Visit note: servo motor for small linear axes

The customer builds belt and screw axes for one large maker of packing lines. They need a brushless DC servo motor with a built-in position encoder. Their own customer reopens prices every year and they will do the same with us. This is a middle-priced product, and its cost must be able to fall without the fit changing. Volume is 20,000 a year.

**Ratings.** 200 W at 48 V: 0.637 Nm continuous at 3000 rpm, 1.91 Nm peak for 3 s, and 4000 rpm at most. Their drive gives 7.5 A steady and 24 A peak. It reads a 17-bit angle within one turn over RS-485 and supplies the encoder with 5 V. The axes lie level, so no brake is wanted.

**Fit.** These sizes are fixed by their axes:
- 60 mm square flange with a 50 h7 pilot, 3 mm high
- four M5 cap screws on a 70 mm circle, put in from the motor's side
- 14 h6 shaft ending 30 mm from the flange face, with a 5 x 5 x 20 key and an M5 thread in its end

**Room.** At most 85 mm behind the flange face. Apart from the flexible leads themselves, the connections may stand up to 15 mm beyond the square, on one side only. Mass is at most 1 kg, because the motor often rides on a second axis.

**Loads and life.** Belt pull is up to 245 N across the shaft at the middle of the key, with 74 N along it either way. The bearings should last 15,000 h at 3000 rpm under that load.

**Surroundings.** The lines are hosed down, so IP65. Air reaches 40 °C. Their mounting plates carry heat away at about 1 K/W.

**Service.** Leads get torn. A fitter must be able to change either one on site without disturbing the rotor or setting the encoder's zero again. Both leads are short and end in plugs.

---

**What the belt does to the shaft**

The 245 N pull acts 19.6 mm ahead of the flange face. With the bearings centred 9.5 and 53 mm behind it, the span is 43.5 mm and the overhang 29.1 mm. The front bearing carries 245 × 72.6 / 43.5 = 409 N and the rear one 164 N.

A 6202 in front, with a catalogue rating near 7.7 kN, lasts (7700/409)³ million turns, about 37,000 h at 3000 rpm. A 6002 would save 3 mm of diameter but lasts only about as long as the target, with nothing left for belt shocks.

The rear bearing, a 6001, locates the shaft. Its seat opens to the rear, where a plate can clamp the outer ring; the front seat opens into the motor. A wave washer preloads the pair with 60 N. An inward push of 74 N adds to that, so the rear bearing sees 134 N axially. Its equivalent load is 0.56 × 164 + 1.7 × 134 = 320 N, which gives about 22,000 h at a catalogue rating near 5.1 kN. It sets the life. An outward pull leaves it only 14 N.

Bending at the front bearing is 245 × 29.1 = 7,130 Nmm. On 15 mm that is a nominal 22 MPa. Even tripled for the grinding relief's notch, it is well under the 200 MPa or so that C45 steel bears in rotating bending.

**Getting the torque into 85 mm**

A distributed winding needs end turns of about 12 mm at each end. That would bring the motor to about 92 mm. Coils wound round single teeth stay within 4.3 mm of the pack, so I take twelve slots. Ten poles use the winding better than eight (winding factor 0.93 against 0.87) and cog less.

The stator is 55 mm outside, 36 mm in the bore and 22 mm long. Rated torque needs a shear of 0.637 / (π × 0.036 × 0.022 × 0.018) = 14 kPa at the bore, modest for a motor without a fan.

The drive sets the turns. Steady current needs at least 0.637 / 7.5 = 0.085 Nm/A. At the other end, 4000 rpm must fit within the 34 V that a 48 V supply gives between lines. With 41 turns of 0.5 mm wire on each tooth, I estimate 0.122 Nm/A warm and 7.4 V per 1000 rpm. That means 5.2 A rated and 29.6 V at top speed. Each phase is two pairs of teeth in parallel, so a wire carries 2.6 A, or 13 A/mm².

**Where the heat goes**

At 5.2 A the copper loses about 25 W. Iron and seal add an estimated 12 W. On a 1 K/W plate in 40 °C air, the case reaches 40 + 37 = 77 °C and the winding an estimated 93 °C. Three seconds of peak put about 250 W into 56 g of copper, another 35 K. That makes 128 °C, and class H wire takes 180 °C.

The stator is shrunk into an aluminium housing with 0.09 mm of interference. At 77 °C about 0.055 mm is left, which presses at roughly 5 MPa and, at a friction of 0.1, holds about 50 Nm against 1.91 Nm.

**A rotor that stays together**

Ten neodymium magnets, 2.5 mm thick, are glued between ribs on a stamped core. At 4000 rpm each 3.3 g magnet pulls outward with about 9 N, small for 177 mm² of glue. A 0.3 mm band of glass tape holds the magnets if glue fails or one chips. It leaves a running gap of 0.4 mm. Brass rings at both ends give metal to remove for balancing.

**A body that lets the M5 screws past**

A round body would clear the mounting screws but leave no metal for the screws that hold the body together. I use a 60 mm square with a relief at each corner, running the whole length behind the flange. An 8.5 mm screw head passes with about 0.4 mm to spare, and the lobes beside the reliefs hold the M3 body screws.

A die-cast cup in one piece with the flange would need about 1.2 mm of draft a side along its 45 mm bore, to be turned away again. The housing is therefore a 6063 extrusion, sawn and bored. The front flange and rear shield have hubs and cored recesses, and are die cast in A380, then turned on their fits and drilled. Both sheet packs leave their dies interlocked. Plastic covers and insulators are moulded. At 20,000 a year these tools should pay, though they aren't priced yet, and they keep labour low when the price is next discussed.

**Reading the angle**

An optical disc resolves finely but needs a clean, closely set gap. A disc magnet on the shaft's end, read by a chip, tolerates grease and some axial error. The magnet's face is 2.5 mm from the board, and the chip, not in the model yet, will fill about half of that. The board stands on a moulded carrier whose three screws are unevenly spaced, so it goes back only one way. A drawn steel cup in the cover screens stray fields.

**Keeping the hose out**

A 15 x 28 x 4 lip seal sits in the pilot. It runs on a 14.9 mm track, so the 15 mm bearing passes over without scratching it. The step up to this track stops a pulley before it touches the pilot, and leaves 25.4 mm of 14 mm shaft. Three O-rings of 1.5 mm cord seal the spigots in gaps of about 1.15 mm, a squeeze of about 23%. A gasket with a grommet seals the power cap, and a clamped rubber bush seals the encoder cable.

The brief promises no dry box for the plugs on the leads' ends, and plain ones, open round their contacts, would miss IP65 there. I therefore buy latching plugs that are sealed to IP65 when mated. Each has a two-lipped seal round its nose, and a boot lined with glue is shrunk over plug and jacket. They cost more than plain plugs and need matching halves on the customer's cables.

**Leads that a fitter can change**

Soldered power leads would be cheaper, but changing one would mean opening the motor. Instead, a ring-shaped board joins the twelve coil ends and carries a socket under a slot in the housing. The power lead plugs in there, and its earth core goes to a screw in the housing. Taking off the cap is enough. A hexagonal ferrule on the cable sits in a nest in the cap and takes pull and twist.

The encoder lead plugs into the encoder board. Its cores make one spare turn, so the cover comes off with the lead still connected. The board and magnet stay put, and so does the zero.

**Assembly against the magnets' pull**

1. Insulate, wind, connect and varnish the stator, then lower it into the hot housing.
2. Fit the flange with its washer and O-ring.
3. Build the rotor, balance and magnetise it, and press on the front bearing, the shield with the rear bearing, and the magnet hub.
4. Lower the rotor in from behind. A bush in the empty seal seat guides the shaft's front end and the press holds the hub, so the magnets cannot snap to the bore.
5. Connect the power lead, close the cap, and fit the seal and key.
6. Fit the encoder, store its zero and close the cover.

**Check against the brief**

- **Rated torque and power:** 5.2 A by estimate, within the drive's 7.5 A; the winding's temperature on a 1 K/W plate is to be tested. A smaller bracket means derating.
- **Peak torque:** 16.5 A by estimate, within 24 A. At 3000 rpm it needs about 33 of the 34 V, so full peak is not available above that speed. To be tested.
- **4000 rpm:** 29.6 V of back EMF by estimate, but about 33 of the 34 V with rated current flowing. To be tested; if it falls short, the coils need fewer turns.
- **Bearing life:** met, about 22,000 h at the rear bearing against 15,000 h. Seal and grease life are to be tested.
- **Length:** met, 77 mm of 85 mm.
- **Connections beyond the square:** met, 13.3 mm of 15 mm on one side without the leads. The label adds 0.1 mm on another.
- **Mass:** estimated at 0.85 kg; to be weighed.
- **Flange, shaft and key:** met, with a 60 mm square, 50 h7 pilot 3 mm high, M5 screws on 70 mm, and a 14 h6 shaft ending at 30 mm with its 5 x 5 x 20 key and M5 thread.
- **Angle:** a single-turn sensor with 131,072 counts, planned for RS-485 and the drive's 5 V; the customer must name the protocol. Accuracy to be tested.
- **IP65:** to be tested, on the motor's body and at the leads' plugs. The plugs are bought to IP65, which holds only when they are mated with matching halves on the customer's cables.
- **Lead changes:** met. Both jobs need fresh thread lock, which also seals the cap's screw holes, and changing the encoder lead opens the cover's seal.
- **Cost:** not costed, so its room to fall isn't shown; tools and parts must be priced before release.

Three weak spots remain. The winding has only about 0.47 ohm and 0.55 mH between lines, so the drive's current loop must be tuned to it. No sensor watches the winding; the drive's current limit must protect it, and we need the customer's word that it can be set to 5.2 A steady. The shrink fit stresses the housing most at the cap's screw holes, which need heat cycling on the first pieces.

design.py (build123d, millimetres) builds the pieces and their assembly, and ends with product, the parts list, where each made piece names the folder of its shop programs. Its other words: bodies: what moves as one, the first standing still; joins: how the copies of a body hold; joints: a tree, each at 0 in the pose drawn; flexible: thin and springy; cables: drawn only; order: each copy with the way it comes from, and how far; show: about six seconds of the product at work; stands: false if it is held, hung or bolted down; mounted: what a wall, door or bench holds; in_place: wound, tied or threaded where it sits; yearly: how many are made in a year; spec: the ratings, loads, sizes and flows of such a product; drives: what moves each axis; tools: tool points with their payload. Part 1 of 2:

FILE: design.py
"""Brushless servo motor: 60 mm flange, 200 W, 48 V, 10 poles in 12 slots, 17-bit magnetic encoder, IP65.

Stations (_Y) count back from the mounting face. Pieces on the axis have z toward the rear and y up.
"""
import math

from build123d import *


# Frame
FRAME = 60
AXIS_Z = FRAME / 2
LOBE_R = 3  # the two lobes at each corner, round the screws
RELIEF = 20  # from the axis to the flanks of a corner relief
RELIEF_R = 5
SCREW_FAR, SCREW_NEAR = AXIS_Z - LOBE_R, RELIEF - LOBE_R
M3_CLEAR, M25_CLEAR = 3.4, 2.9
M3_CORE, M25_CORE, M5_CORE = 2.5, 2.05, 4.2
LEAD_IN = 0.5
CAST_DRAFT, CORE_DRAFT, MOULD_DRAFT, CAST_R = 1.5, 3, 1, 0.8
SHUT_DRAFT = 3  # of a notch's edges, where the mould's halves shut on each other
GATE_FLAT = 0.4  # sinks the gate's scar on a ring that sits in a bore
CORD = 1.5  # O-ring section
GROOVE_W, GROOVE_DEEP = 2, 1.15  # O-ring grooves, from the bore that they seal
SPIGOT_PLAY, SPIGOT_COLLAR = 0.03, 0.5  # the collar lies between a spigot's root and its groove
MOUTH_L = 0.8  # lead-in of the housing's bore

# Front flange: 60 mm servo flange, pilot 50 h7, four holes on a circle of 70
FLANGE_T, FLANGE_R = 8, 5
PILOT_D, PILOT_H, PILOT_CHAMFER = 50, 3, 0.3
BOLT_CIRCLE, BOLT_D, BOLT_CHAMFER = 70, 5.5, 0.5
NOTCH_W, NOTCH_DEEP, NOTCH_EDGE_R = 6.8, 5, 0.8
FACE_GROOVE_OD, FACE_GROOVE_ID, FACE_GROOVE_DEEP, FACE_GROOVE_SLOPE = 45, 35.6, 1.6, 0.3
SEAL_D, SEAL_OD, SEAL_W, SEAL_Y = 15, 28, 4, -2.8
SEAL_STOP_D, SEAL_GRIP = 24, 0.2
FRONT_HUB_D, FRONT_HUB_END = 40.5, 13.7
FRONT_SPIGOT_L, FRONT_SPIGOT_ID, FLANGE_WEB = 4.7, 48.6, 3  # the spigot's cast end stays clear of the insulator
RIBS, RIB_T = 8, 1.6

# Bearings: bore, outside, width, and the diameter over the inner ring
FRONT_BEARING = (15, 35, 11, 21.4)
REAR_BEARING = (12, 28, 8, 17.1)
FRONT_BEARING_Y = 4
WAVE_OD, WAVE_ID, WAVE_T, WAVE_H = 34.6, 29, 0.4, 1.7  # free height 3, 60 N as fitted
SEAT_PLAY, SEAT_GRIP = 0.02, 0.01

# Housing
HOUSING_Y, HOUSING_L = FLANGE_T, 45
FRONT_BORE, STATOR_D = 54, 55
SHRINK_FIT = 0.09  # 0.05 is left when the motor is hot
BODY_THREAD, BODY_HOLE = 8, 10  # depths
TIP_ROOM_D, TIP_ROOM = 3, 2  # behind the cover's screws
LEAD_SLOT_L, LEAD_SLOT_W, LEAD_SLOT_Y = 13, 4.2, 46.9
EARTH_X, EARTH_Y, EARTH_TURN = 8.4, 44.2, 195

# Rear shield
SHIELD_Y, SHIELD_T = HOUSING_Y + HOUSING_L, 4
REAR_SPIGOT_L, REAR_SPIGOT_ID = 5.5, 49.4
SPIGOT_NOTCH_W, SPIGOT_NOTCH_DEEP = 12, 2.1  # clears the stator's socket, so the shield goes on one way
REAR_HUB_D, REAR_HUB_L, REAR_STOP_D = 33, 5.5, 24
COVER_SPIGOT_D, COVER_SPIGOT_ID, COVER_SPIGOT_L, COVER_COLLAR = 51.8, 44.3, 4.5, 1.25
ENCODER_CIRCLE, SHIELD_BOSS_D, SHIELD_BOSS_H = 35, 6.4, 2
PLATE_TURN, CARRIER_TURNS = 90, (30, 150, 285)  # the carrier's screws are uneven, so it goes on one way
PLATE_D, PLATE_T = 43.8, 1.2
COVER_Y = SHIELD_Y + SHIELD_T
REAR_BEARING_Y = COVER_Y - REAR_BEARING[2]

# Both stacks leave their dies interlocked: half-sheared pegs are pressed into the next sheet's pits
SHEETS, SHEET_T = 44, 0.5
LOCK_D, LOCK_H, LOCK_GRIP = 1.2, 0.25, 0.02
STACK_Y, STACK_L = 17.5, SHEETS * SHEET_T
STACK_END = STACK_Y + STACK_L

# Stator
SLOTS, STATOR_TURN = 12, 15  # a slot between two pairs of coils lies on top
PAIRS = SLOTS // 2
STATOR_BORE, TOOTH_W, TOOTH_TIP, TOOTH_ROOT, SLOT_MOUTH = 36, 4.2, 19, 24.7, 2
YOKE_LOCK_R = 25.8  # behind the teeth, in turn an interlock and a slot for the insulator's peg
PEG_SLOT_L = 1.5  # radial: three pegs centre and clock an insulator, however it has shrunk
PAPER_T = 0.18
INSULATOR_OD, INSULATOR_ID, INSULATOR_T, FENCE_H, RIM_H = 53.7, 36.4, 0.8, 3, 4.3
PEG_PLAY, PEG_L, PIN_SEAT_H, PIN_SEAT_W = 0.05, 1.5, 2.8, 3
WIRE_D, COIL_PLAY = 0.55, 0.02  # 0.5 wire, over its enamel
WINDING_EDGE_R = 0.6  # the insulator's edges, round which the wire bends
COIL_R = WINDING_EDGE_R + PAPER_T + COIL_PLAY
COIL_BUILD, NEEDLE_LANE = 3, 2  # six layers at most; the lane stays free between two coils for a needle of 1.3
PIN_D, PIN_L, PIN_FLOOR, PIN_R, PIN_TURN = 0.8, 5.5, 0.6, 25.75, 12  # turn: from the middle of a pair
PIN_KNURL_D, PIN_KNURL_W, PIN_KNURL_L = 0.95, 0.15, 1.3
RING_BOARD_OD, RING_BOARD_ID, RING_BOARD_T, PIN_HOLE = 54.2, 36.6, 1.2, 1.05
RING_BOARD_Y = STACK_END + RIM_H
PHASE_PITCH, PHASE_ROW, PHASE_PIN_D, PHASE_HOLE, PHASE_PIN_OUT = 3, 19.9, 1, 1.3, 0.4
PHASE_PADS = [(x, PHASE_ROW) for x in (PHASE_PITCH, 0, -PHASE_PITCH)]  # U, V, W
HEADER_W, HEADER_L, HEADER_H, HEADER_WALL, HEADER_DEEP, HEADER_MOUTH = 9.4, 5.8, 4, 0.7, 4.6, 26.6
PHASE_PLUG_W, PHASE_PLUG_T, PHASE_PLUG_OUT, PHASE_PLUG_EAR, PHASE_KEY_W = 8.7, 3, 4.6, 3, 1.6
LATCH_W, LATCH_T, LATCH_PLAY, BARB, BARB_LEAD = 1.6, 0.6, 0.05, 0.35, 25  # the plug's two spring arms; a barb's back leans 45 degrees

# Rotor
POLES, CORE_D, CORE_BORE, KNURL_GRIP = 10, 29.6, 17, 0.06
POLE_RIB_W, POLE_RIB_H, CORE_LOCK_R = 0.8, 0.8, 11.5
MAGNET_T, MAGNET_W, MAGNET_L, GLUE_LINE = 2.5, 8.2, STACK_L - 0.4, 0.03
MAGNET_Y = STACK_Y + GLUE_LINE  # the magnets lie against the front ring and end short of the rear one
BAND_T = 0.3  # two turns of 0.1 tape and their lap; 0.4 of air is left over the lap
BALANCE_D, BALANCE_T = 34, 1.5

# Shaft: 14 h6 with a DIN 6885 keyway and an M5 end
SHAFT_D, SHAFT_OUT, SHAFT_CHAMFER, SHAFT_TURN = 14, 30, 0.6, 6
SEAL_STEP_Y, SEAL_LEAD_IN = -4.6, 1  # the step stops a hub clear of pilot and seal
TRACK_D, TRACK_END, SEAT_LEAD_IN = 14.9, 2.6, 0.6  # 15 h11 for the seal; the bearing passes over it untouched
COLLAR_D, NECK_D, STUB_D, STUB_END = 19.5, 15.5, 8, 61.5
RELIEF_W, RELIEF_DEEP = 1, 0.2  # grinding reliefs
END_THREAD, END_HOLE, END_SINK = 10, 13, 5.4  # depths
STUB_CENTRE = 3.6  # centre hole for grinding
KEY_W, KEY_L, KEY_BACK, KEYWAY_DEEP, KEY_GRIP = 5, 20, 0.4, 3, 0.03

# Encoder
HUB_D, HUB_L, HUB_GRIP = 15, 8.2, 0.03
PULLER_D, PULLER_Z, PULLER_W = 13, 3.8, 2  # groove by which the hub is drawn off
SENSE_MAGNET_D, SENSE_MAGNET_T, SENSE_MAGNET_Y = 10, 2.5, 63
CARRIER_Y = COVER_Y + PLATE_T
CARRIER_OD, CARRIER_ID, POST_D, CARRIER_KEY_D = 44, 41, 6, 2.4
SENSOR_BOARD_Y, SENSOR_BOARD_D, SENSOR_BOARD_HOLE, BOARD_T = 68, 40.6, 2.7, 1.6
POST_H = SENSOR_BOARD_Y - CARRIER_Y
GATEWAY_W, GATEWAY_DEEP, BOARD_GATEWAY_R = 9, 4.5, 16.5  # where the cores pass carrier and board
SOCKET_W, SOCKET_L, SOCKET_H, SOCKET_MOUTH, SOCKET_PITCH, PLUG_OUT = 8.25, 4.05, 4.25, 11.5, 1.25, 2
LOOP_Y, LOOP_BEND, LOOP_END = 72.9, 3.6, (-5.5, 19, 71)  # the spare turn of the cores behind the board
CUP_ID, CUP_T, CUP_H, CUP_R = 46.5, 0.5, 11, 1.5
CUP_WINDOW_W, CUP_WINDOW_L, CUP_WINDOW_Z = 8, 6.4, 5.6
STUD_D, STUD_H, STUD_PITCH = 2, 1.2, 24

# Encoder cover
COVER_L, COVER_LIP, COVER_WALL = 20, 3.5, 2
COVER_BORE, COVER_BORE_DRAFT = 52.1, 0.6
SCOOP_R, SCREW_ROOM_R = 4.5, 3.9
LOBE_CORE_D, LOBE_CORE_AT = 4.4, (15.8, 25.7)
WALL_CORE_D, WALL_CORE_AT = 2.5, (10.1, 27)
BLOCK_W, BLOCK_L, BLOCK_FOOT, BLOCK_TILT = 24, 12, 74.5, 15
BLOCK_Y, BLOCK_Z = 66.2, 64.5  # where the cable leaves the block's face
CLAMP_T, CLAMP_PAD_W, CLAMP_PAD_H, CLAMP_HOLE, CLAMP_PITCH, CLAMP_SCOOP_R = 2, 12.4, 1, 6.6, 18, 3.6
BUSH_D, BUSH_L, BUSH_SQUEEZE, BUSH_GRIP, BUSH_CONE = 9.6, 3.9, 0.4, 0.3, 1.2
BLOCK_HOLE, BLOCK_DEEP = 7.2, 11
BLOCK_CORE_D, BLOCK_CORE_X, BLOCK_CORE_Y, BLOCK_CORE_FLOOR = 1.8, 6.2, 62.6, 27.8
BLOCK_POCKET_W, BLOCK_POCKET_H, BLOCK_POCKET_AT, BLOCK_POCKET_Y = 4.6, 3.2, (8, 32), 70.3
INSERT_D, INSERT_L, INSERT_TEETH, INSERT_BORE, INSERT_HOLE = 3.5, 4, 30, 3.2, 5  # the knurl melts into a smaller bore

# Power cap, from the housing's top, along the motor from its screws
CAP_Y, CAP_PITCH = 36.5, 18
CAP_FRONT, CAP_REAR, CAP_TOP_REAR = -10, 14.5, 7.5
CAP_W, CAP_TOP_W, CAP_FOOT, CAP_KNEE, CAP_H, CAP_REAR_R, CAP_EDGE_R = 26.4, 19.6, 0.8, 4.4, 13.3, 3, 0.4
CAP_POCKET_W, CAP_POCKET_Z = 6.5, 5.5
CAP_WALL, CAP_POCKET_WALL = 1.8, 1.5
CAP_SEAT_D, CAP_SEAT_Z, CAP_STOP_D = 5.9, 4.8, 5.6  # seats of the screws' heads, and stops that set the gasket's squeeze
GASKET_T, GASKET_INSET, GASKET_W = 1, 0.3, 1.8
GROMMET_W, GROMMET_PROUD, GROMMET_SQUEEZE, POWER_Z = 11.6, 0.5, 0.25, 6
DOORWAY_W = 11.3  # at the foot of the cap's arch, which the grommet hides
GROMMET_TAB_W, GROMMET_TAB_T = 14, 1.2
GROMMET_BACK = CAP_FRONT + CAP_WALL + 0.3 + GROMMET_TAB_T
JACKET_GRIP = 0.5
FERRULE_BITE, CRIMP_GRIP = 0.7, 0.03  # each jacket is necked by so much in its crimped ferrule
POWER_FERRULE_AF, POWER_FERRULE_L, FERRULE_Y = 7.6, 5, -2.1  # a hexagon; the place of its middle
SIGNAL_FERRULE_D, SIGNAL_FERRULE_L = 6.9, 3.5
NEST_W, NEST_FRONT, NEST_REAR, NEST_TIP, NEST_PLAY, NEST_SLOT = 11, 1.8, 1.2, 2.5, 0.1, 6.4  # holds the hexagon against pull, push and twist

# Leads: a straight run is (length,), a bend (radius, degrees)
POWER_D, POWER_BORE, POWER_CORE, POWER_START_Y = 6.2, 4, 1.6, 38
POWER_RUN = [(10.5,), (11, 70), (60, 13), (30,)]
SIGNAL_D, SIGNAL_BORE, SIGNAL_CORE, SIGNAL_INSIDE = 5.9, 3.4, 1, 8
SIGNAL_RUN = [(12,), (45, 11), (32,)]
PLUG_PITCH, PLUG_WALL, PLUG_L, BOOT_L, BOOT_GRIP = 4.2, 0.7, 20, 12, 8
BOOT_LAP, PLUG_LIPS, PLUG_LIP_W, PLUG_KEYWAY = 3, (1, 2.5), 0.8, 4  # lips and keyway: from the foot of the plug's nose

# Rating label
LABEL_L, LABEL_H, LABEL_R, LABEL_T, LABEL_Y = 52, 30, 1.5, 0.1, 34.3


def tan(degrees):
    return math.tan(math.radians(degrees))


def turned(point, degrees):
    c, s = math.cos(math.radians(degrees)), math.sin(math.radians(degrees))
    return point[0] * c - point[1] * s, point[0] * s + point[1] * c


def around(point, count, first=0):
    return [turned(point, first + k * 360 / count) for k in range(count)]


BODY_SCREWS = around((SCREW_NEAR, SCREW_FAR), 4)
COVER_SCREWS = around((SCREW_FAR, SCREW_NEAR), 4)
BOLTS = around((BOLT_CIRCLE / 2, 0), 4, 45)
PLATE_SCREWS = around((ENCODER_CIRCLE / 2, 0), 3, PLATE_TURN)
CARRIER_SCREWS = [turned((ENCODER_CIRCLE / 2, 0), degrees) for degrees in CARRIER_TURNS]
YOKE_LOCKS, PEGS = around((YOKE_LOCK_R, 0), PAIRS, 360 / SLOTS), around((YOKE_LOCK_R, 0), 3, STATOR_TURN)
CORE_LOCKS = around((CORE_LOCK_R, 0), POLES // 2)
PINS = around((PIN_R, 0), PAIRS, -PIN_TURN) + around((PIN_R, 0), PAIRS, PIN_TURN)  # the starts of the six pairs, then their ends
CAP_SCREWS = [(-CAP_PITCH / 2, 0), (CAP_PITCH / 2, 0)]
CLAMP_SCREWS = [(-CLAMP_PITCH / 2, 0), (CLAMP_PITCH / 2, 0)]
STUDS = [(-STUD_PITCH / 2, 0), (STUD_PITCH / 2, 0)]
ON_BASE = (Align.CENTER, Align.CENTER, Align.MIN)
# The cable block's face, in the cover's coordinates
BLOCK_FACE = Plane((0, BLOCK_Z - AXIS_Z, BLOCK_Y - COVER_Y), x_dir=(-1, 0, 0), z_dir=(0, 1, -tan(BLOCK_TILT)))


def outline(points, plane=Plane.XZ):
    """A closed polygon; on the XZ plane, the half section (r, z) of a round piece."""
    with BuildSketch(plane) as sketch:
        with BuildLine():
            Polyline(*points, close=True)
        make_face()
    return sketch.sketch


def drilled(d, depth, point=140):
    """Half section of a blind hole that goes down from z = 0."""
    return [(0, 0), (d / 2, 0), (d / 2, -depth), (0, -depth - d / 2 / tan(point / 2))]


def tapped_hole(d, thread, core, depth, sink=None):
    """A blind tapped hole that goes down from z = 0, as a solid to take away."""
    mouth = [(sink / 2, 0), (d / 2, (d - sink) / 2)] if sink else [(d / 2, 0)]
    with BuildPart() as hole:
        revolve(outline([(0, 0), *mouth, (d / 2, -thread), (core / 2, -thread), *drilled(core, depth)[2:]]), Axis.Z)
    return hole.part


def spigot(bore, d, root, length, way, collar=SPIGOT_COLLAR):
    """Outside of a spigot from its root to its tip: collar, O-ring groove, the land that centres it, and a lead-in."""
    near, far = root + way * collar, root + way * (collar + GROOVE_W)
    r, floor, tip = d / 2, bore / 2 - GROOVE_DEEP, root + way * length
    return [(r, root), (r, near), (floor, near), (floor, far), (r, far), (r, tip - way * PILOT_CHAMFER), (r - PILOT_CHAMFER, tip)]


def body_profile(z=0):
    """The square with four corner reliefs that housing, shield and cover share."""
    corner = [(AXIS_Z, RELIEF), (RELIEF, RELIEF), (RELIEF, AXIS_Z)]
    with BuildSketch(Plane.XY.offset(z)) as profile:
        Polygon(*[turned(p, 90 * k) for k in range(4) for p in corner], align=None)
        fillet(profile.vertices().filter_by(lambda v: max(abs(v.X), abs(v.Y)) < RELIEF + 1), RELIEF_R)
        fillet(profile.vertices().filter_by(lambda v: max(abs(v.X), abs(v.Y)) > AXIS_Z - 1), LOBE_R)
    return profile.sketch


def corner_room(centre, radius, z):
    """Room round four screws, open toward the corners."""
    reach = FRAME / 2
    with BuildSketch(Plane.XY.offset(z)) as room:
        with PolarLocations(0, 4), Locations((centre[0] - radius + reach / 2, centre[1] - radius + reach / 2)):
            RectangleRounded(reach, reach, radius)
    return room.sketch


def arch(width, centre, foot, plane):
    """An upright U upside down: round about the height centre, its legs down to foot."""
    r = width / 2
    with BuildSketch(plane) as sketch:
        with BuildLine():
            Polyline((-r, centre), (-r, foot), (r, foot), (r, centre))
            ThreePointArc((r, centre), (0, centre + r), (-r, centre))
        make_face()
    return sketch.sketch


# ---------------------------------------------------------------- frame


def flange_plate(stock=0):
    """The square plate, with a notch for each body screw; as cast it has stock on both faces."""
    lean = stock * tan(CAST_DRAFT)
    with BuildPart() as plate:
        with BuildSketch(Plane.XY.offset(FLANGE_T + stock)):
            RectangleRounded(FRAME + 2 * lean, FRAME + 2 * lean, FLANGE_R + lean)
        extrude(amount=-FLANGE_T - 2 * stock, taper=CAST_DRAFT)
        with BuildSketch(Plane.XY.offset(NOTCH_DEEP)):
            with PolarLocations(0, 4), Locations((SCREW_NEAR, SCREW_FAR + NOTCH_W / 2)):
                SlotCenterToCenter(NOTCH_W, NOTCH_W, rotation=90)
        extrude(amount=-NOTCH_DEEP - stock, taper=-CAST_DRAFT, mode=Mode.SUBTRACT)
        upright = plate.edges().filter_by_position(Axis.Z, 1, NOTCH_DEEP - 2)
        fillet(upright.filter_by(lambda e: max(abs(e.center().X), abs(e.center().Y)) > AXIS_Z - 1), NOTCH_EDGE_R)
    return plate.part


def make_front_flange():
    plate = flange_plate()
    back = FLANGE_T + FRONT_SPIGOT_L
    seat, seal_floor = FRONT_BEARING_Y - WAVE_H, SEAL_Y + SEAL_W
    seat_r, groove_floor = (FRONT_BEARING[1] + SEAT_PLAY) / 2, FACE_GROOVE_DEEP - PILOT_H
    hub_foot = FRONT_HUB_D / 2 + (FRONT_HUB_END - FLANGE_WEB) * tan(CORE_DRAFT)
    spigot_foot = FRONT_SPIGOT_ID / 2 - (back - FLANGE_WEB) * tan(CORE_DRAFT)
    with BuildPart() as flange:
        add(plate)
        Cylinder(PILOT_D / 2 + 1, FLANGE_T, align=ON_BASE, mode=Mode.SUBTRACT)
        # pilot with its face groove; behind it spigot, cored ring, bearing hub and seal seat
        revolve(outline([
            (SEAL_OD / 2 + LEAD_IN, -PILOT_H), (FACE_GROOVE_ID / 2, -PILOT_H), (FACE_GROOVE_ID / 2 + FACE_GROOVE_SLOPE, groove_floor),
            (FACE_GROOVE_OD / 2 - FACE_GROOVE_SLOPE, groove_floor), (FACE_GROOVE_OD / 2, -PILOT_H),
            (PILOT_D / 2 - PILOT_CHAMFER, -PILOT_H), (PILOT_D / 2, PILOT_CHAMFER - PILOT_H), (PILOT_D / 2, 0), (FRONT_BORE / 2, 0),
            *spigot(FRONT_BORE, FRONT_BORE - SPIGOT_PLAY, FLANGE_T, FRONT_SPIGOT_L, 1),
            (FRONT_SPIGOT_ID / 2, back), (spigot_foot, FLANGE_WEB), (hub_foot, FLANGE_WEB), (FRONT_HUB_D / 2, FRONT_HUB_END),
            (seat_r + LEAD_IN, FRONT_HUB_END), (seat_r, FRONT_HUB_END - LEAD_IN), (seat_r, seat),
            (SEAL_STOP_D / 2, seat), (SEAL_STOP_D / 2, seal_floor), (SEAL_OD / 2, seal_floor), (SEAL_OD / 2, LEAD_IN - PILOT_H)]), Axis.Z)
        fillet(flange.edges().filter_by(GeomType.CIRCLE).filter_by_position(Axis.Z, FLANGE_WEB, FLANGE_WEB), CAST_R)
        fillet(flange.edges().filter_by(GeomType.CIRCLE).filter_by_position(Axis.Z, groove_floor - 0.01, groove_floor + 0.01), CAST_R)
        with BuildSketch(Plane.XY.offset(FLANGE_T)):  # ribs across the cored ring
            with PolarLocations((FRONT_HUB_D + FRONT_SPIGOT_ID) / 4, RIBS, 180 / RIBS):
                Rectangle((FRONT_SPIGOT_ID - FRONT_HUB_D) / 2 + 1, RIB_T)
        extrude(amount=FLANGE_WEB - FLANGE_T - 0.5, taper=-CORE_DRAFT)
        with Locations(Plane.XY.reverse()), Locations(*BOLTS):
            CounterSinkHole(BOLT_D / 2, BOLT_D / 2 + BOLT_CHAMFER, FLANGE_T, counter_sink_angle=90)
        with Locations(*BODY_SCREWS):
            Cylinder(M3_CLEAR / 2, FLANGE_T, align=ON_BASE, mode=Mode.SUBTRACT)
    return flange.part


def make_housing():
    front, seat, step = FRONT_BORE / 2, STATOR_D / 2, STACK_Y - HOUSING_Y
    body_thread = tapped_hole(3, BODY_THREAD, M3_CORE, BODY_HOLE)
    top = Plane((0, AXIS_Z, -HOUSING_Y), x_dir=(-1, 0, 0), z_dir=(0, 1, 0))
    with BuildPart() as housing:
        extrude(body_profile(), HOUSING_L)
        # bore, stepped for the stator's shoulder
        revolve(outline([(0, 0), (front + LEAD_IN, 0), (front, MOUTH_L), (front, step), (seat, step), (seat, HOUSING_L - MOUTH_L),
                         (seat + LEAD_IN, HOUSING_L), (0, HOUSING_L)]), Axis.Z, mode=Mode.SUBTRACT)
        with Locations(*[Location((x, y, 0), (180, 0, 0)) for x, y in BODY_SCREWS], *[Location((x, y, HOUSING_L)) for x, y in BODY_SCREWS]):
            add(body_thread, mode=Mode.SUBTRACT)
        with Locations(*[(x, y, HOUSING_L - TIP_ROOM) for x, y in COVER_SCREWS]):
            Cylinder(TIP_ROOM_D / 2, TIP_ROOM, align=ON_BASE, mode=Mode.SUBTRACT)
        with BuildSketch(top):  # under the cap: lead slot, cap screws and earth screw
            with Locations((0, LEAD_SLOT_Y)):
                SlotOverall(LEAD_SLOT_L, LEAD_SLOT_W)
            with Locations(*[(x, CAP_Y) for x, _ in CAP_SCREWS]):
                Circle(3 / 2)
            with Locations((EARTH_X, EARTH_Y)):
                Circle(2.5 / 2)
        extrude(amount=-AXIS_Z / 3, mode=Mode.SUBTRACT)
    return housing.part


def spigot_notch():
    """Room in the shield's spigot for the stator's socket and plug"""
    with BuildPart() as notch:
        with BuildSketch(Plane.XY.offset(SPIGOT_NOTCH_DEEP - REAR_SPIGOT_L)), Locations((0, STATOR_D / 2)):
            Rectangle(SPIGOT_NOTCH_W, SPIGOT_NOTCH_W)
        extrude(amount=-SPIGOT_NOTCH_DEEP, taper=-2 * CORE_DRAFT)
        fillet(notch.faces().sort_by(Axis.Z)[-1].edges().filter_by(Axis.Y), CAST_R)
    return notch.part


def make_rear_shield():
    notch = spigot_notch()
    seat_r, seat = (REAR_BEARING[1] + SEAT_PLAY) / 2, REAR_BEARING_Y - SHIELD_Y
    back = SHIELD_T + COVER_SPIGOT_L
    with BuildPart() as shield:
        extrude(body_profile(), SHIELD_T, taper=CAST_DRAFT)
        Cylinder(REAR_SPIGOT_ID / 2, SHIELD_T, align=ON_BASE, mode=Mode.SUBTRACT)
        # spigots for housing and cover, and the bearing hub
        revolve(outline([
            *spigot(STATOR_D, STATOR_D - SPIGOT_PLAY, 0, REAR_SPIGOT_L, -1),
            (REAR_SPIGOT_ID / 2, -REAR_SPIGOT_L), (REAR_SPIGOT_ID / 2 - REAR_SPIGOT_L * tan(CORE_DRAFT), 0),
            (REAR_HUB_D / 2 + REAR_HUB_L * tan(CORE_DRAFT), 0), (REAR_HUB_D / 2, -REAR_HUB_L), (REAR_STOP_D / 2, -REAR_HUB_L),
            (REAR_STOP_D / 2, seat), (seat_r, seat), (seat_r, SHIELD_T - LEAD_IN), (seat_r + LEAD_IN, SHIELD_T),
            (COVER_SPIGOT_ID / 2, SHIELD_T), (COVER_SPIGOT_ID / 2, back - LEAD_IN), (COVER_SPIGOT_ID / 2 + LEAD_IN, back),
            *spigot(COVER_BORE, COVER_SPIGOT_D, SHIELD_T, COVER_SPIGOT_L, 1, COVER_COLLAR)[::-1]]), Axis.Z)
        recess = shield.faces().filter_by(Plane.XY).filter_by_position(Axis.Z, 0, 0).sort_by_distance((0, 0, 0))[0]
        fillet(recess.edges(), CAST_R)
        add(notch, mode=Mode.SUBTRACT)
        with BuildSketch():  # bosses for the screws of bearing plate and encoder
            with Locations(*PLATE_SCREWS, *CARRIER_SCREWS):
                Circle(SHIELD_BOSS_D / 2)
        extrude(amount=-SHIELD_BOSS_H, taper=CORE_DRAFT)
        with BuildSketch(Plane.XY.offset(SHIELD_T)):
            with Locations(*BODY_SCREWS):
                Circle(M3_CLEAR / 2)
            with Locations(*COVER_SCREWS, *PLATE_SCREWS, *CARRIER_SCREWS):
                Circle(2.5 / 2)
        extrude(amount=-SHIELD_T - REAR_HUB_L, mode=Mode.SUBTRACT)
    return shield.part


def make_bearing_plate():
    with BuildPart() as plate:
        with BuildSketch():
            Circle(PLATE_D / 2)
            Circle(REAR_STOP_D / 2, mode=Mode.SUBTRACT)
            with Locations(*PLATE_SCREWS, *CARRIER_SCREWS):
                Circle(M25_CLEAR / 2, mode=Mode.SUBTRACT)
        extrude(amount=PLATE_T)
    return plate.part


def make_label():
    with BuildPart() as label:
        with BuildSketch():
            RectangleRounded(LABEL_L, LABEL_H, LABEL_R)
        extrude(amount=LABEL_T)
    return label.part


# ---------------------------------------------------------------- stator


def slot_corners(inset=0, mouth=SLOT_MOUTH):
    """The slot that follows the tooth on x, from inside the bore round to inside the bore."""
    half = 180 / SLOTS
    lip = lambda x: (x, x * tan(half) - mouth / 2 / math.cos(math.radians(half)))
    tip, root, flank = TOOTH_TIP + inset, TOOTH_ROOT - inset, TOOTH_W / 2 + inset
    side = [lip(STATOR_BORE / 2 - 2), lip(tip), (tip, flank), (root, flank)]
    return [*side, (root, root * tan(half)), *[turned((x, -y), 2 * half) for x, y in side[::-1]]]


def stack_sheet(face, locks, last):
    """A lamination with its pegs toward +z. The die pierces a stack's last sheet instead, which parts it from the next stack."""
    with BuildPart() as sheet:
        extrude(face, SHEET_T)
        with Locations(*locks):
            Cylinder(LOCK_D / 2, SHEET_T if last else LOCK_H, align=ON_BASE, mode=Mode.SUBTRACT)
        if not last:
            with Locations(*[(x, y, SHEET_T) for x, y in locks]):
                Cylinder((LOCK_D + LOCK_GRIP) / 2, LOCK_H, align=ON_BASE)
    return sheet.part


def stator_face():
    with BuildSketch() as face:
        Circle((STATOR_D + SHRINK_FIT) / 2)
        Circle(STATOR_BORE / 2, mode=Mode.SUBTRACT)
        with PolarLocations(0, SLOTS):
            Polygon(*slot_corners(), align=None, mode=Mode.SUBTRACT)
        with PolarLocations(YOKE_LOCK_R, PAIRS):
            SlotOverall(PEG_SLOT_L, LOCK_D, mode=Mode.SUBTRACT)
    return face.sketch


def make_stator_sheet():
    return stack_sheet(stator_face(), YOKE_LOCKS, last=False)


def make_stator_end_sheet():
    return stack_sheet(stator_face(), YOKE_LOCKS, last=True)


def make_slot_paper():
    """Folded to the slot's walls; it runs on through both insulators. Its ends, which the wire lays over their round edges, are straight"""
    with BuildPart() as paper:
        extrude(outline(slot_corners()[1:-1] + slot_corners(PAPER_T)[-2:0:-1], Plane.XY), STACK_L / 2 + INSULATOR_T, both=True)
    return paper.part


def make_insulator():
    """An end plate of the stack, with a slot on x; the flat for its gate lies at -y, clear of pins and pegs."""
    with BuildSketch() as disc:
        Circle(INSULATOR_OD / 2)
        with Locations((0, GATE_FLAT)):
            Rectangle(FRAME, INSULATOR_OD, mode=Mode.INTERSECT)
    with BuildPart() as insulator:
        with BuildSketch() as plate:
            add(disc.sketch)
            Circle(INSULATOR_ID / 2, mode=Mode.SUBTRACT)
            with PolarLocations(0, SLOTS, STATOR_TURN):
                Polygon(*slot_corners(), align=None, mode=Mode.SUBTRACT)
        extrude(amount=INSULATOR_T)
        with BuildSketch():  # fences that keep the wire off the rotor
            add(plate.sketch)
            RegularPolygon(TOOTH_TIP, SLOTS, major_radius=False, rotation=STATOR_TURN + 180 / SLOTS, mode=Mode.INTERSECT)
        extrude(amount=FENCE_H)
        with BuildSketch() as rim:  # rim that holds the pins
            add(disc.sketch)
            RegularPolygon(TOOTH_ROOT, SLOTS, major_radius=False, rotation=STATOR_TURN + 180 / SLOTS, mode=Mode.SUBTRACT)
        extrude(amount=PIN_SEAT_H)
        on_plate = insulator.edges().filter_by_position(Axis.Z, INSULATOR_T - 0.01, INSULATOR_T + 0.01)
        fillet(on_plate.filter_by(lambda e: abs(e.length - (TOOTH_ROOT - TOOTH_TIP)) < 0.01), WINDING_EDGE_R)
        with BuildSketch(Plane.XY.offset(PIN_SEAT_H)):  # between the pins it rises to back the coils and carry the board
            add(rim.sketch)
            for side in (-1, 1):
                with PolarLocations(PIN_R, PAIRS, side * PIN_TURN):
                    Rectangle(2 * PIN_SEAT_W, PIN_SEAT_W, mode=Mode.SUBTRACT)
        extrude(amount=RIM_H - PIN_SEAT_H, taper=MOULD_DRAFT)
        with Locations(*[(x, y, PIN_FLOOR) for x, y in PINS]):
            Cylinder(PIN_D / 2, PIN_SEAT_H, align=ON_BASE, mode=Mode.SUBTRACT)
        with BuildSketch(), Locations(*PEGS):
            Circle((LOCK_D - PEG_PLAY) / 2)
        extrude(amount=-PEG_L, taper=CORE_DRAFT)
    return insulator.part


def make_coil():
    """One wire, wound 41 times round each of the two teeth beside x, in opposite senses; its ends are wrapped round their pins."""
    half, wall = 180 / SLOTS, PAPER_T + COIL_PLAY
    first, last = TOOTH_TIP + wall, TOOTH_ROOT - wall
    wide, long = TOOTH_W + 2 * wall, STACK_L + 2 * (INSULATOR_T + COIL_PLAY)
    low = first * tan(half) - NEEDLE_LANE / 2 / math.cos(math.radians(half)) - wide / 2  # the build at the tooth's tip
    slope, wrap_z = (COIL_BUILD - low) / tan(half), STACK_L / 2 + PIN_SEAT_H + COIL_PLAY
    with BuildPart() as tooth:
        with BuildSketch(Plane.YZ.offset(first + slope)) as full:
            RectangleRounded(wide + 2 * COIL_BUILD, long + 2 * COIL_BUILD, COIL_BUILD + COIL_R)
        extrude(amount=-slope, taper=half)
        extrude(full.sketch, last - first - slope)
        with BuildSketch(Plane.YZ):
            RectangleRounded(wide, long, COIL_R)
        extrude(amount=last, mode=Mode.SUBTRACT)
    with BuildPart() as coil:
        with PolarLocations(0, 2, -half, 4 * half):
            add(tooth.part)
        with Locations(Location((last, 0, long / 2 + WIRE_D), (90, 0, 0))):  # the wire crosses over at the slot's root
            Cylinder(WIRE_D / 2, 2 * NEEDLE_LANE)
        with PolarLocations(PIN_R, 2, -PIN_TURN, 4 * PIN_TURN), Locations((0, 0, wrap_z)):
            with Locations(Location((0, 0, 0.6 * WIRE_D), (0, -90, 0))):
                Cylinder(WIRE_D / 2, 2 * (PIN_R - last), align=ON_BASE)
            Cylinder(PIN_D / 2 + WIRE_D, 2 * WIRE_D, align=ON_BASE)
            Cylinder(PIN_D / 2, 2 * WIRE_D, align=ON_BASE, mode=Mode.SUBTRACT)
    return coil.part


def make_coil_pin():
    with BuildPart() as pin:
        Cylinder(PIN_D / 2, PIN_L, align=ON_BASE)
        chamfer(pin.edges().filter_by(GeomType.CIRCLE), 0.15)
        with BuildSketch(Plane.XY.offset(PIN_SEAT_H - PIN_FLOOR - 0.2)), PolarLocations(0, 2, angular_range=180):  # four ribs that cut into the insulator
            Rectangle(PIN_KNURL_D, PIN_KNURL_W)
        extrude(amount=-PIN_KNURL_L)
    return pin.part


def make_connection_board():
    with BuildPart() as board:
        with BuildSketch():
            Circle(RING_BOARD_OD / 2)
            Circle(RING_BOARD_ID / 2, mode=Mode.SUBTRACT)
            with Locations(*PINS):
                Circle(PIN_HOLE / 2, mode=Mode.SUBTRACT)
            with Locations(*PHASE_PADS):
                Circle(PHASE_HOLE / 2, mode=Mode.SUBTRACT)
        extrude(amount=RING_BOARD_T)
    return board.part


HEADER_ROOM = (HEADER_W - 2 * HEADER_WALL, HEADER_H - 2 * HEADER_WALL)
PHASE_CONTACTS = [(x, HEADER_H / 2) for x, _ in PHASE_PADS]


def make_stator_socket():
    """Three ways, side entry; it stands on the board at z = 0, and its mouth is at y = 0 and faces +y."""
    row = PHASE_ROW - HEADER_MOUTH
    with BuildPart() as socket:
        Box(HEADER_W, HEADER_L, HEADER_H, align=(Align.CENTER, Align.MAX, Align.MIN))
        with BuildSketch(Plane.XZ):  # room for the plug, with a keyway in its roof
            with Locations((0, HEADER_H / 2)):
                Rectangle(*HEADER_ROOM)
            with Locations((0, HEADER_H - HEADER_WALL)):
                Rectangle(PHASE_KEY_W, HEADER_WALL)
        extrude(amount=HEADER_DEEP, mode=Mode.SUBTRACT)
        chamfer(socket.faces().sort_by(Axis.Y)[-1].inner_wires()[0].edges().filter_by(Axis.Z).group_by(SortBy.LENGTH)[-1], PILOT_CHAMFER)
        with Locations((0, -HEADER_DEEP / 2, HEADER_H / 2)):  # windows for the plug's barbs
            Box(HEADER_W, HEADER_DEEP / 3, HEADER_H / 2, mode=Mode.SUBTRACT)
        with BuildSketch(Plane.XZ.offset(LEAD_IN)), Locations(*PHASE_CONTACTS):
            Circle(PHASE_PIN_D / 2)
        extrude(amount=-row - LEAD_IN)
        with BuildSketch(Plane.XY.offset(-RING_BOARD_T - PHASE_PIN_OUT)), Locations(*[(x, row) for x, _ in PHASE_PADS]):  # legs
            Circle(PHASE_PIN_D / 2 + 0.05)
        extrude(amount=RING_BOARD_T + PHASE_PIN_OUT + HEADER_H / 2 + PHASE_PIN_D)
    return socket.part


def make_stator_plug():
    """Its arms spring over the socket's sides and catch in the windows; a pull on the ears draws them out again."""
    wide, high = (v - 0.1 for v in HEADER_ROOM)
    catch, side, ear = HEADER_DEEP / 6 - HEADER_DEEP / 2, HEADER_W / 2, PHASE_PITCH + 1
    inner, outer = side + LATCH_PLAY, side + LATCH_PLAY + LATCH_T
    root, top, tip = PHASE_PLUG_OUT - LATCH_T, PHASE_PLUG_OUT + PHASE_PLUG_EAR, catch - BARB - (BARB + LATCH_PLAY) / tan(BARB_LEAD)
    with BuildPart() as plug:
        with BuildSketch(Plane.XZ):  # tongue and key
            with Locations((0, HEADER_H / 2)):
                Rectangle(wide, high)
            with Locations((0, HEADER_H - HEADER_WALL - 0.05)):
                Rectangle(PHASE_KEY_W - 0.1, HEADER_WALL)
        extrude(amount=HEADER_DEEP - 0.2)
        with BuildSketch(Plane.XZ), Locations((0, HEADER_H / 2)):
            RectangleRounded(PHASE_PLUG_W, PHASE_PLUG_T, LEAD_IN)
        extrude(amount=-PHASE_PLUG_OUT)
        with BuildSketch(Plane.XY.offset(HEADER_H / 2)):  # on each side an arm with its barb, and an ear to grip it by
            Polygon((inner, root), (inner, catch + LATCH_PLAY), (side - BARB, catch - BARB), (inner, tip), (outer, tip),
                    (outer, top), (ear, top), (ear, root), align=None)
            mirror(about=Plane.YZ)
        extrude(amount=LATCH_W / 2, both=True)
        with BuildSketch(Plane.XZ), Locations(*PHASE_CONTACTS):
            Circle(PHASE_PIN_D / 2)
        extrude(amount=HEADER_DEEP, mode=Mode.SUBTRACT)
    return plug.part


# ---------------------------------------------------------------- rotor

COLLAR_Y = FRONT_BEARING_Y + FRONT_BEARING[2]
KNURL_Y, KNURL_END = STACK_Y - BALANCE_T, STACK_END + BALANCE_T
REAR_SEAT_END = COVER_Y - PILOT_CHAMFER
KEY_Y = KEY_BACK + KEY_L / 2 - SHAFT_OUT


def make_shaft():
    r, front, rear = SHAFT_D / 2, (FRONT_BEARING[0] + SEAT_GRIP) / 2, (REAR_BEARING[0] + SEAT_GRIP) / 2
    knurl, c = (CORE_BORE + KNURL_GRIP) / 2, PILOT_CHAMFER
    end_thread = tapped_hole(5, END_THREAD, M5_CORE, END_HOLE, END_SINK)
    with BuildPart() as shaft:
        revolve(outline([
            (0, -SHAFT_OUT), (r - SHAFT_CHAMFER, -SHAFT_OUT), (r, SHAFT_CHAMFER - SHAFT_OUT), (r, SEAL_STEP_Y), (TRACK_D / 2, SEAL_STEP_Y + SEAL_LEAD_IN),
            (TRACK_D / 2, TRACK_END), (front, TRACK_END + SEAT_LEAD_IN),
            (front, COLLAR_Y - RELIEF_W), (front - RELIEF_DEEP, COLLAR_Y - RELIEF_W), (front - RELIEF_DEEP, COLLAR_Y),
            (COLLAR_D / 2 - c, COLLAR_Y), (COLLAR_D / 2, COLLAR_Y + c), (COLLAR_D / 2, KNURL_Y), (knurl, KNURL_Y), (knurl, KNURL_END + LEAD_IN),
            (NECK_D / 2, KNURL_END + 4 * LEAD_IN), (NECK_D / 2, REAR_BEARING_Y),
            (rear - RELIEF_DEEP, REAR_BEARING_Y), (rear - RELIEF_DEEP, REAR_BEARING_Y + RELIEF_W), (rear, REAR_BEARING_Y + RELIEF_W),
            (rear, REAR_SEAT_END - LEAD_IN), (rear - LEAD_IN, REAR_SEAT_END), ((STUB_D + HUB_GRIP) / 2, REAR_SEAT_END),
            ((STUB_D + HUB_GRIP) / 2, STUB_END - c), (STUB_D / 2 - c, STUB_END), (STUB_CENTRE / 2, STUB_END), (0, STUB_END - STUB_CENTRE / 2)]), Axis.Z)
        with Locations(Location((0, 0, -SHAFT_OUT), (180, 0, 0))):
            add(end_thread, mode=Mode.SUBTRACT)
        with BuildSketch(Plane.XZ.offset(KEYWAY_DEEP - r)):  # keyway, open at the tip
            with Locations((0, KEY_Y - KEY_L / 2)):
                SlotOverall(2 * KEY_L, KEY_W - KEY_GRIP, rotation=90)
        extrude(amount=-KEYWAY_DEEP, mode=Mode.SUBTRACT)
    return shaft.part


def make_key():
    with BuildPart() as key:
        with BuildSketch():
            SlotOverall(KEY_L, KEY_W, rotation=90)
        extrude(amount=KEY_W)
        chamfer(key.faces().sort_by(Axis.Z)[0].edges() + key.faces().sort_by(Axis.Z)[-1].edges(), 0.2)
        with Locations((0, 0, KEY_W)):  # M3, for jacking it out
            CounterSinkHole(3 / 2, M3_CLEAR / 2, KEY_W, counter_sink_angle=90)
    return key.part


def rotor_face():
    with BuildSketch() as face:
        Circle(CORE_D / 2)
        with PolarLocations(CORE_D / 2, POLES, 180 / POLES):  # ribs that space the magnets
            Rectangle(2 * POLE_RIB_H, POLE_RIB_W)
        Circle(CORE_BORE / 2, mode=Mode.SUBTRACT)
    return face.sketch


def make_rotor_sheet():
    return stack_sheet(rotor_face(), CORE_LOCKS, last=False)


def make_rotor_end_sheet():
    return stack_sheet(rotor_face(), CORE_LOCKS, last=True)


def make_ring(od, bore, length):
    with BuildPart() as ring:
        with BuildSketch():
            Circle(od / 2)
            Circle(bore / 2, mode=Mode.SUBTRACT)
        extrude(amount=length)
    return ring.part


def make_balance_ring():
    return make_ring(BALANCE_D, CORE_BORE, BALANCE_T)


def make_magnet_band():
    return make_ring(CORE_D + 2 * (MAGNET_T + BAND_T), CORE_D + 2 * MAGNET_T + GLUE_LINE, MAGNET_L)


def make_rotor_magnet():
    with BuildPart() as magnet:
        with BuildSketch():
            Circle(CORE_D / 2 + MAGNET_T)
            Circle(CORE_D / 2 + GLUE_LINE, mode=Mode.SUBTRACT)
            with Locations((CORE_D / 2, 0)):
                Rectangle(CORE_D / 2, MAGNET_W, mode=Mode.INTERSECT)
        extrude(amount=MAGNET_L)
    return magnet.part


# ---------------------------------------------------------------- encoder


def make_magnet_hub():
    r, c, seat = HUB_D / 2, PILOT_CHAMFER, SENSE_MAGNET_Y - COVER_Y
    pocket = SENSE_MAGNET_D / 2 + GLUE_LINE
    with BuildPart() as hub:
        revolve(outline([
            (STUB_D / 2 + c, 0), (r - c, 0), (r, c), (r, PULLER_Z), (PULLER_D / 2, PULLER_Z), (PULLER_D / 2, PULLER_Z + PULLER_W), (r, PULLER_Z + PULLER_W),
            (r, HUB_L - c), (r - c, HUB_L), (pocket + c, HUB_L), (pocket, HUB_L - c), (pocket, seat), (STUB_D / 2, seat), (STUB_D / 2, c)]), Axis.Z)
    return hub.part


def make_encoder_magnet():
    with BuildPart() as magnet:
        Cylinder(SENSE_MAGNET_D / 2, SENSE_MAGNET_T, align=ON_BASE)
        chamfer(magnet.edges().filter_by(GeomType.CIRCLE), 0.2)
    return magnet.part


def make_board_carrier():
    high = POST_H + BOARD_T
    lean = high * tan(COVER_BORE_DRAFT)
    with BuildPart() as carrier:
        revolve(outline([(CARRIER_ID / 2 - lean, 0), (CARRIER_OD / 2, 0), (CARRIER_OD / 2 - lean, high), (CARRIER_ID / 2, high)]), Axis.Z)
        with BuildSketch():  # posts under the board
            with Locations(*[Rot(0, 0, degrees) * Pos(ENCODER_CIRCLE / 2 + 0.5, 0) for degrees in CARRIER_TURNS]):
                SlotCenterToCenter(1, POST_D)
        extrude(amount=POST_H, taper=COVER_BORE_DRAFT)
        with BuildSketch():  # key that clocks the board
            with Locations((CARRIER_ID / 2, 0)):
                Circle(CARRIER_KEY_D / 2)
        extrude(amount=high, taper=COVER_BORE_DRAFT)
        with BuildSketch():  # flat for the gate, behind the key
            with Locations((CARRIER_OD / 2 - GATE_FLAT, 0)):
                Rectangle(2 * GATE_FLAT, CARRIER_OD, align=(Align.MIN, Align.CENTER))
        extrude(amount=high, taper=-COVER_BORE_DRAFT, mode=Mode.SUBTRACT)
        with BuildSketch(Plane.XY.offset(high - GATEWAY_DEEP)):
            with Locations((0, CARRIER_OD / 2)):
                Rectangle(GATEWAY_W, GATEWAY_W)
        extrude(amount=GATEWAY_DEEP, taper=-CORE_DRAFT, mode=Mode.SUBTRACT)
        with BuildSketch():
            with Locations(*CARRIER_SCREWS):
                Circle(SENSOR_BOARD_HOLE / 2)
        extrude(amount=POST_H, taper=-COVER_BORE_DRAFT, mode=Mode.SUBTRACT)
    return carrier.part


def make_encoder_board():
    with BuildPart() as board:
        with BuildSketch():
            Circle(SENSOR_BOARD_D / 2)
            with Locations((0, BOARD_GATEWAY_R + GATEWAY_W / 2)):
                RectangleRounded(GATEWAY_W, GATEWAY_W, 1, mode=Mode.SUBTRACT)
            with Locations((CARRIER_ID / 2, 0)):
                Circle(CARRIER_KEY_D / 2 + 0.1, mode=Mode.SUBTRACT)
            with Locations(*CARRIER_SCREWS):
                Circle(SENSOR_BOARD_HOLE / 2, mode=Mode.SUBTRACT)
        extrude(amount=BOARD_T)
    return board.part


def make_encoder_socket():
    """JST GH, four ways, side entry; its mouth is at y = 0 and faces +y"""
    with BuildPart() as socket:
        Box(SOCKET_W, SOCKET_L, SOCKET_H, align=(Align.CENTER, Align.MAX, Align.MIN))
        with Locations((0, 0, SOCKET_H / 2)):
            Box(SOCKET_W - 2, 2 * (SOCKET_L - 1), SOCKET_H - 1.4, mode=Mode.SUBTRACT)
        with Locations((0, 0, SOCKET_H - 0.7)):  # keyway
            Box(2, 2 * (SOCKET_L - 1), 0.8, mode=Mode.SUBTRACT)
    return socket.part


def make_board_plug():
    with BuildPart() as plug:
        with Locations((0, 1 - SOCKET_L, SOCKET_H / 2)):
            Box(SOCKET_W - 2 + GLUE_LINE, SOCKET_L - 1 + PLUG_OUT, SOCKET_H - 1.4, align=(Align.CENTER, Align.MIN, Align.CENTER))
        with Locations((0, 1 - SOCKET_L, SOCKET_H - 0.7)):  # key and latch
            Box(1.9, SOCKET_L - 1 + PLUG_OUT, 0.7, align=(Align.CENTER, Align.MIN, Align.CENTER))
    return plug.part


def make_magnetic_shield():
    """A drawn cup; its floor lies on z = 0 and it opens toward +z"""
    with BuildPart() as cup:
        Cylinder(CUP_ID / 2 + CUP_T, CUP_H, align=ON_BASE)
        fillet(cup.edges().sort_by(Axis.Z)[0], CUP_R + CUP_T)
        offset(amount=-CUP_T, openings=cup.faces().sort_by(Axis.Z)[-1])
        with Locations(*STUDS):
            Cylinder(STUD_D / 2 + 0.1, CUP_T, align=ON_BASE, mode=Mode.SUBTRACT)
        with BuildSketch(Plane.XZ):  # window for the cores
            with Locations((0, CUP_WINDOW_Z)):
                RectangleRounded(CUP_WINDOW_W, CUP_WINDOW_L, 1.5)
        extrude(amount=-CUP_ID, mode=Mode.SUBTRACT)
    return cup.part


def cover_room():
    """The cover's bore, with a lead-in for the O-ring"""
    r, deep = COVER_BORE / 2, COVER_L - COVER_WALL
    with BuildPart() as room:
        revolve(outline([(0, 0), (r + LEAD_IN, 0), (r, 2 * LEAD_IN), (r - deep * tan(COVER_BORE_DRAFT), deep), (0, deep)]), Axis.Z)
        fillet(room.edges().filter_by(GeomType.CIRCLE).sort_by(Axis.Z)[-1], 1)
    return room.part


def block_cores():
    """Upright hollows in the cable block: one under the bush, and two blind ones that the clamp hides"""
    seat = BLOCK_FACE.from_local_coords((0, 0, BUSH_SQUEEZE - BUSH_L))
    with BuildPart() as cores:
        with BuildSketch(Plane.XZ.offset(-seat.Y)), Locations((0, seat.Z)):
            Circle(BLOCK_HOLE / 2 - PILOT_CHAMFER)
        middle = cores.pending_faces[0]
        extrude(amount=-BLOCK_L / 2, taper=-MOULD_DRAFT)
        extrude(middle, amount=BLOCK_L / 2, taper=MOULD_DRAFT)
        with BuildSketch(Plane.XZ.offset(-BLOCK_CORE_FLOOR)):
            with Locations(*[(x, BLOCK_CORE_Y - COVER_Y) for x in (-BLOCK_CORE_X, BLOCK_CORE_X)]):
                Circle(BLOCK_CORE_D / 2 - 0.1)
        extrude(amount=-BLOCK_L, taper=-MOULD_DRAFT)
    return cores.part


def wall_cores():
    """Blind hollows from the cover's lip, in its four lobes and where its wall is thickest"""
    x, y = WALL_CORE_AT
    with BuildPart() as cores:
        with BuildSketch(Plane.XY.offset(COVER_LIP)), Locations(*around(LOBE_CORE_AT, 4)):
            Circle(LOBE_CORE_D / 2)
        extrude(amount=COVER_L - COVER_WALL - COVER_LIP, taper=MOULD_DRAFT)
        with BuildSketch(), Locations(*around((x, y), 4), *around((-x, y), 4)):
            Circle(WALL_CORE_D / 2)
        extrude(amount=COVER_L - COVER_WALL, taper=COVER_BORE_DRAFT)
    return cores.part

def cover_moulding():
    """The cover before its cable block is drilled."""
    hollows = [cover_room(), block_cores(), wall_cores()]
    rear_edge = BLOCK_FACE.from_local_coords((0, BLOCK_L / 2, 0))
    front_edge_y = BLOCK_FACE.origin.Y - (BLOCK_FACE.origin.Z - COVER_LIP) * tan(BLOCK_TILT)
    sunk, foot = AXIS_Z - 1, BLOCK_FOOT - COVER_Y
    with BuildPart() as block:
        extrude(outline([(sunk, COVER_LIP), (front_edge_y, COVER_LIP), (rear_edge.Y, rear_edge.Z), (sunk, foot)], Plane.YZ), BLOCK_W / 2, both=True)
        with BuildSketch(Plane.XY.offset(COVER_LIP)):
            Rectangle(BLOCK_W, 2 * FRAME)
        extrude(amount=COVER_L, taper=MOULD_DRAFT, mode=Mode.INTERSECT)
    with BuildPart() as cover:
        extrude(body_profile(), COVER_L, taper=MOULD_DRAFT)
        # scoops down to the lip for its own screws, and room under it for the heads of the shield's screws
        extrude(corner_room((SCREW_FAR, SCREW_NEAR), SCOOP_R, COVER_LIP), COVER_L, taper=-MOULD_DRAFT, mode=Mode.SUBTRACT)
        extrude(corner_room((SCREW_NEAR, SCREW_FAR), SCREW_ROOM_R, COVER_LIP), -COVER_LIP, taper=-SHUT_DRAFT, mode=Mode.SUBTRACT)
        add(block.part)
        with BuildSketch(Plane.XY.offset(BLOCK_POCKET_Y - COVER_Y)):  # pockets that thin the block from behind
            with Locations(BLOCK_POCKET_AT):
                RectangleRounded(BLOCK_POCKET_W, BLOCK_POCKET_H, CAST_R)
            mirror(about=Plane.YZ)
        extrude(amount=COVER_Y + COVER_L - BLOCK_POCKET_Y, taper=-MOULD_DRAFT, mode=Mode.SUBTRACT)
        for hollow in hollows:
            add(hollow, mode=Mode.SUBTRACT)
        with Locations(*COVER_SCREWS):
            Cylinder(M25_CLEAR / 2, COVER_LIP, align=ON_BASE, mode=Mode.SUBTRACT)
        with Locations(*[(x, y, COVER_L - COVER_WALL - STUD_H) for x, y in STUDS]):  # studs for the steel cup
            Cylinder(STUD_D / 2, STUD_H, align=ON_BASE)
    return cover.part


def make_encoder_cover():
    moulding = cover_moulding()
    with BuildPart() as cover:
        add(moulding)
        with Locations(BLOCK_FACE):  # seat of the cable bush, cable hole and the inserts' holes
            CounterBoreHole(BLOCK_HOLE / 2, BUSH_D / 2, BUSH_L - BUSH_SQUEEZE, BLOCK_DEEP)
            with Locations(*CLAMP_SCREWS):
                Hole(INSERT_BORE / 2, INSERT_HOLE)
    return cover.part


def make_cable_clamp():
    with BuildPart() as clamp:
        with BuildSketch():
            RectangleRounded(BLOCK_W, BLOCK_L, 0.5)
        extrude(amount=CLAMP_T, taper=MOULD_DRAFT)
        with BuildSketch(Plane.XY.offset(CLAMP_T)):  # raised middle, scooped beside the screws
            Rectangle(CLAMP_PAD_W, BLOCK_L - 2 * CLAMP_T * tan(MOULD_DRAFT))
            with Locations(*CLAMP_SCREWS):
                Circle(CLAMP_SCOOP_R, mode=Mode.SUBTRACT)
        extrude(amount=CLAMP_PAD_H)
        with BuildSketch():
            Circle(CLAMP_HOLE / 2)
            with Locations(*CLAMP_SCREWS):
                Circle(M25_CLEAR / 2)
        extrude(amount=CLAMP_T + CLAMP_PAD_H, mode=Mode.SUBTRACT)
    return clamp.part


def make_cable_bush():
    with BuildPart() as bush:
        Cylinder((BUSH_D + BUSH_GRIP) / 2, BUSH_L, align=ON_BASE)
        chamfer(bush.edges().filter_by(GeomType.CIRCLE), BUSH_CONE)  # room for the squeezed rubber
        Hole((SIGNAL_D - BUSH_GRIP) / 2)
    return bush.part


# ---------------------------------------------------------------- power cap


def cap_form(wall):
    """The cap's outside, or with a wall the room in it."""
    lean = tan(MOULD_DRAFT)
    side, top = CAP_W / 2 - wall, CAP_H - wall
    slope = (CAP_W - CAP_TOP_W) / 2 / (CAP_H - CAP_KNEE)
    half = [(side, CAP_FOOT), (side - (CAP_KNEE - CAP_FOOT) * lean, CAP_KNEE), (side - (top - CAP_KNEE) * slope, top)]
    bevel = CAP_TOP_REAR + CAP_H - wall * math.sqrt(2)  # y + z on the rear slope
    rear = CAP_REAR - wall
    knee = (rear - (bevel - rear) * lean, bevel - rear)
    with BuildPart() as form:
        with BuildSketch(Plane.YZ) as along:
            Polygon((CAP_FRONT + wall, CAP_FOOT), (rear, CAP_FOOT), knee, (bevel - top, top), (CAP_FRONT + wall + top * lean, top), align=None)
            fillet(along.vertices().sort_by_distance((*knee, 0))[0], CAP_REAR_R - wall)
        extrude(amount=CAP_W, both=True)
        extrude(outline(half + [(-x, z) for x, z in half[::-1]]), CAP_W, both=True, mode=Mode.INTERSECT)
        if not wall:
            fillet(form.edges().filter_by(lambda e: e.center().Z > CAP_FOOT + 0.1 and abs(e.center().Z - CAP_KNEE) > 0.01
                                          and not (abs(e.center().X) < 0.01 and e.center().Z < top - 0.01)), CAP_EDGE_R)
    return form.part


def cap_pockets(width, z):
    """A U round each cap screw, open to the side."""
    with BuildSketch(Plane.XY.offset(z)) as pockets:
        with PolarLocations((CAP_PITCH + CAP_W) / 2, 2):
            SlotCenterToCenter(CAP_W, width)
    return pockets.sketch


def cap_room():
    """The room under the cap, less the walls round the screws' pockets and, between them, the nest astride the ferrule"""
    form, long = cap_form(CAP_WALL), POWER_FERRULE_L + 2 * NEST_PLAY
    with BuildPart() as nest:
        with BuildSketch(Plane.XY.offset(NEST_TIP)), Locations((0, FERRULE_Y)):
            with Locations((0, (NEST_REAR - NEST_FRONT) / 2)):
                Rectangle(NEST_W, NEST_FRONT + long + NEST_REAR)
            Rectangle(POWER_FERRULE_AF + 3 * NEST_PLAY, long, mode=Mode.SUBTRACT)
        extrude(amount=CAP_H - NEST_TIP, taper=-COVER_BORE_DRAFT)
        extrude(arch(NEST_SLOT, POWER_Z, 0, Plane.XZ), CAP_W, both=True, mode=Mode.SUBTRACT)
    with BuildPart() as room:
        add(form)
        add(nest.part, mode=Mode.SUBTRACT)
        extrude(cap_pockets(CAP_POCKET_W + 2 * CAP_POCKET_WALL, CAP_FOOT), CAP_H, taper=-MOULD_DRAFT, mode=Mode.SUBTRACT)
    return room.part


def cap_doorway():
    """The arch in the front wall; its legs lean, and wedge the grommet as the cap goes down."""
    foot, crown = DOORWAY_W / 2, POWER_Z + GROMMET_W / 2 - GROMMET_SQUEEZE
    r = (foot - (crown - CAP_FOOT) * tan(SHUT_DRAFT)) / tan(45 - SHUT_DRAFT / 2)  # tangent to both legs
    x, rise = turned((r, 0), SHUT_DRAFT)
    knee = crown - r + rise
    with BuildPart() as doorway:
        with BuildSketch(Plane.XZ.offset(-CAP_FRONT)):
            with BuildLine():
                Polyline((-x, knee), (-foot, CAP_FOOT), (foot, CAP_FOOT), (x, knee))
                ThreePointArc((x, knee), (0, crown), (-x, knee))
            make_face()
        extrude(amount=-CAP_WALL - LEAD_IN)
    return doorway.part


def make_power_cap():
    form, room, doorway = cap_form(0), cap_room(), cap_doorway()
    with BuildPart() as cap:
        add(form)
        add([room, doorway], mode=Mode.SUBTRACT)
        extrude(cap_pockets(CAP_POCKET_W, CAP_POCKET_Z), CAP_H, taper=-MOULD_DRAFT, mode=Mode.SUBTRACT)
        with Locations(*CAP_SCREWS):  # stops that stand on the housing
            Cylinder(CAP_STOP_D / 2, CAP_FOOT, align=ON_BASE)
        with Locations(*[(x, y, CAP_POCKET_Z) for x, y in CAP_SCREWS]):
            CounterBoreHole(M3_CLEAR / 2, CAP_SEAT_D / 2, CAP_POCKET_Z - CAP_SEAT_Z, CAP_POCKET_Z)
    return cap.part
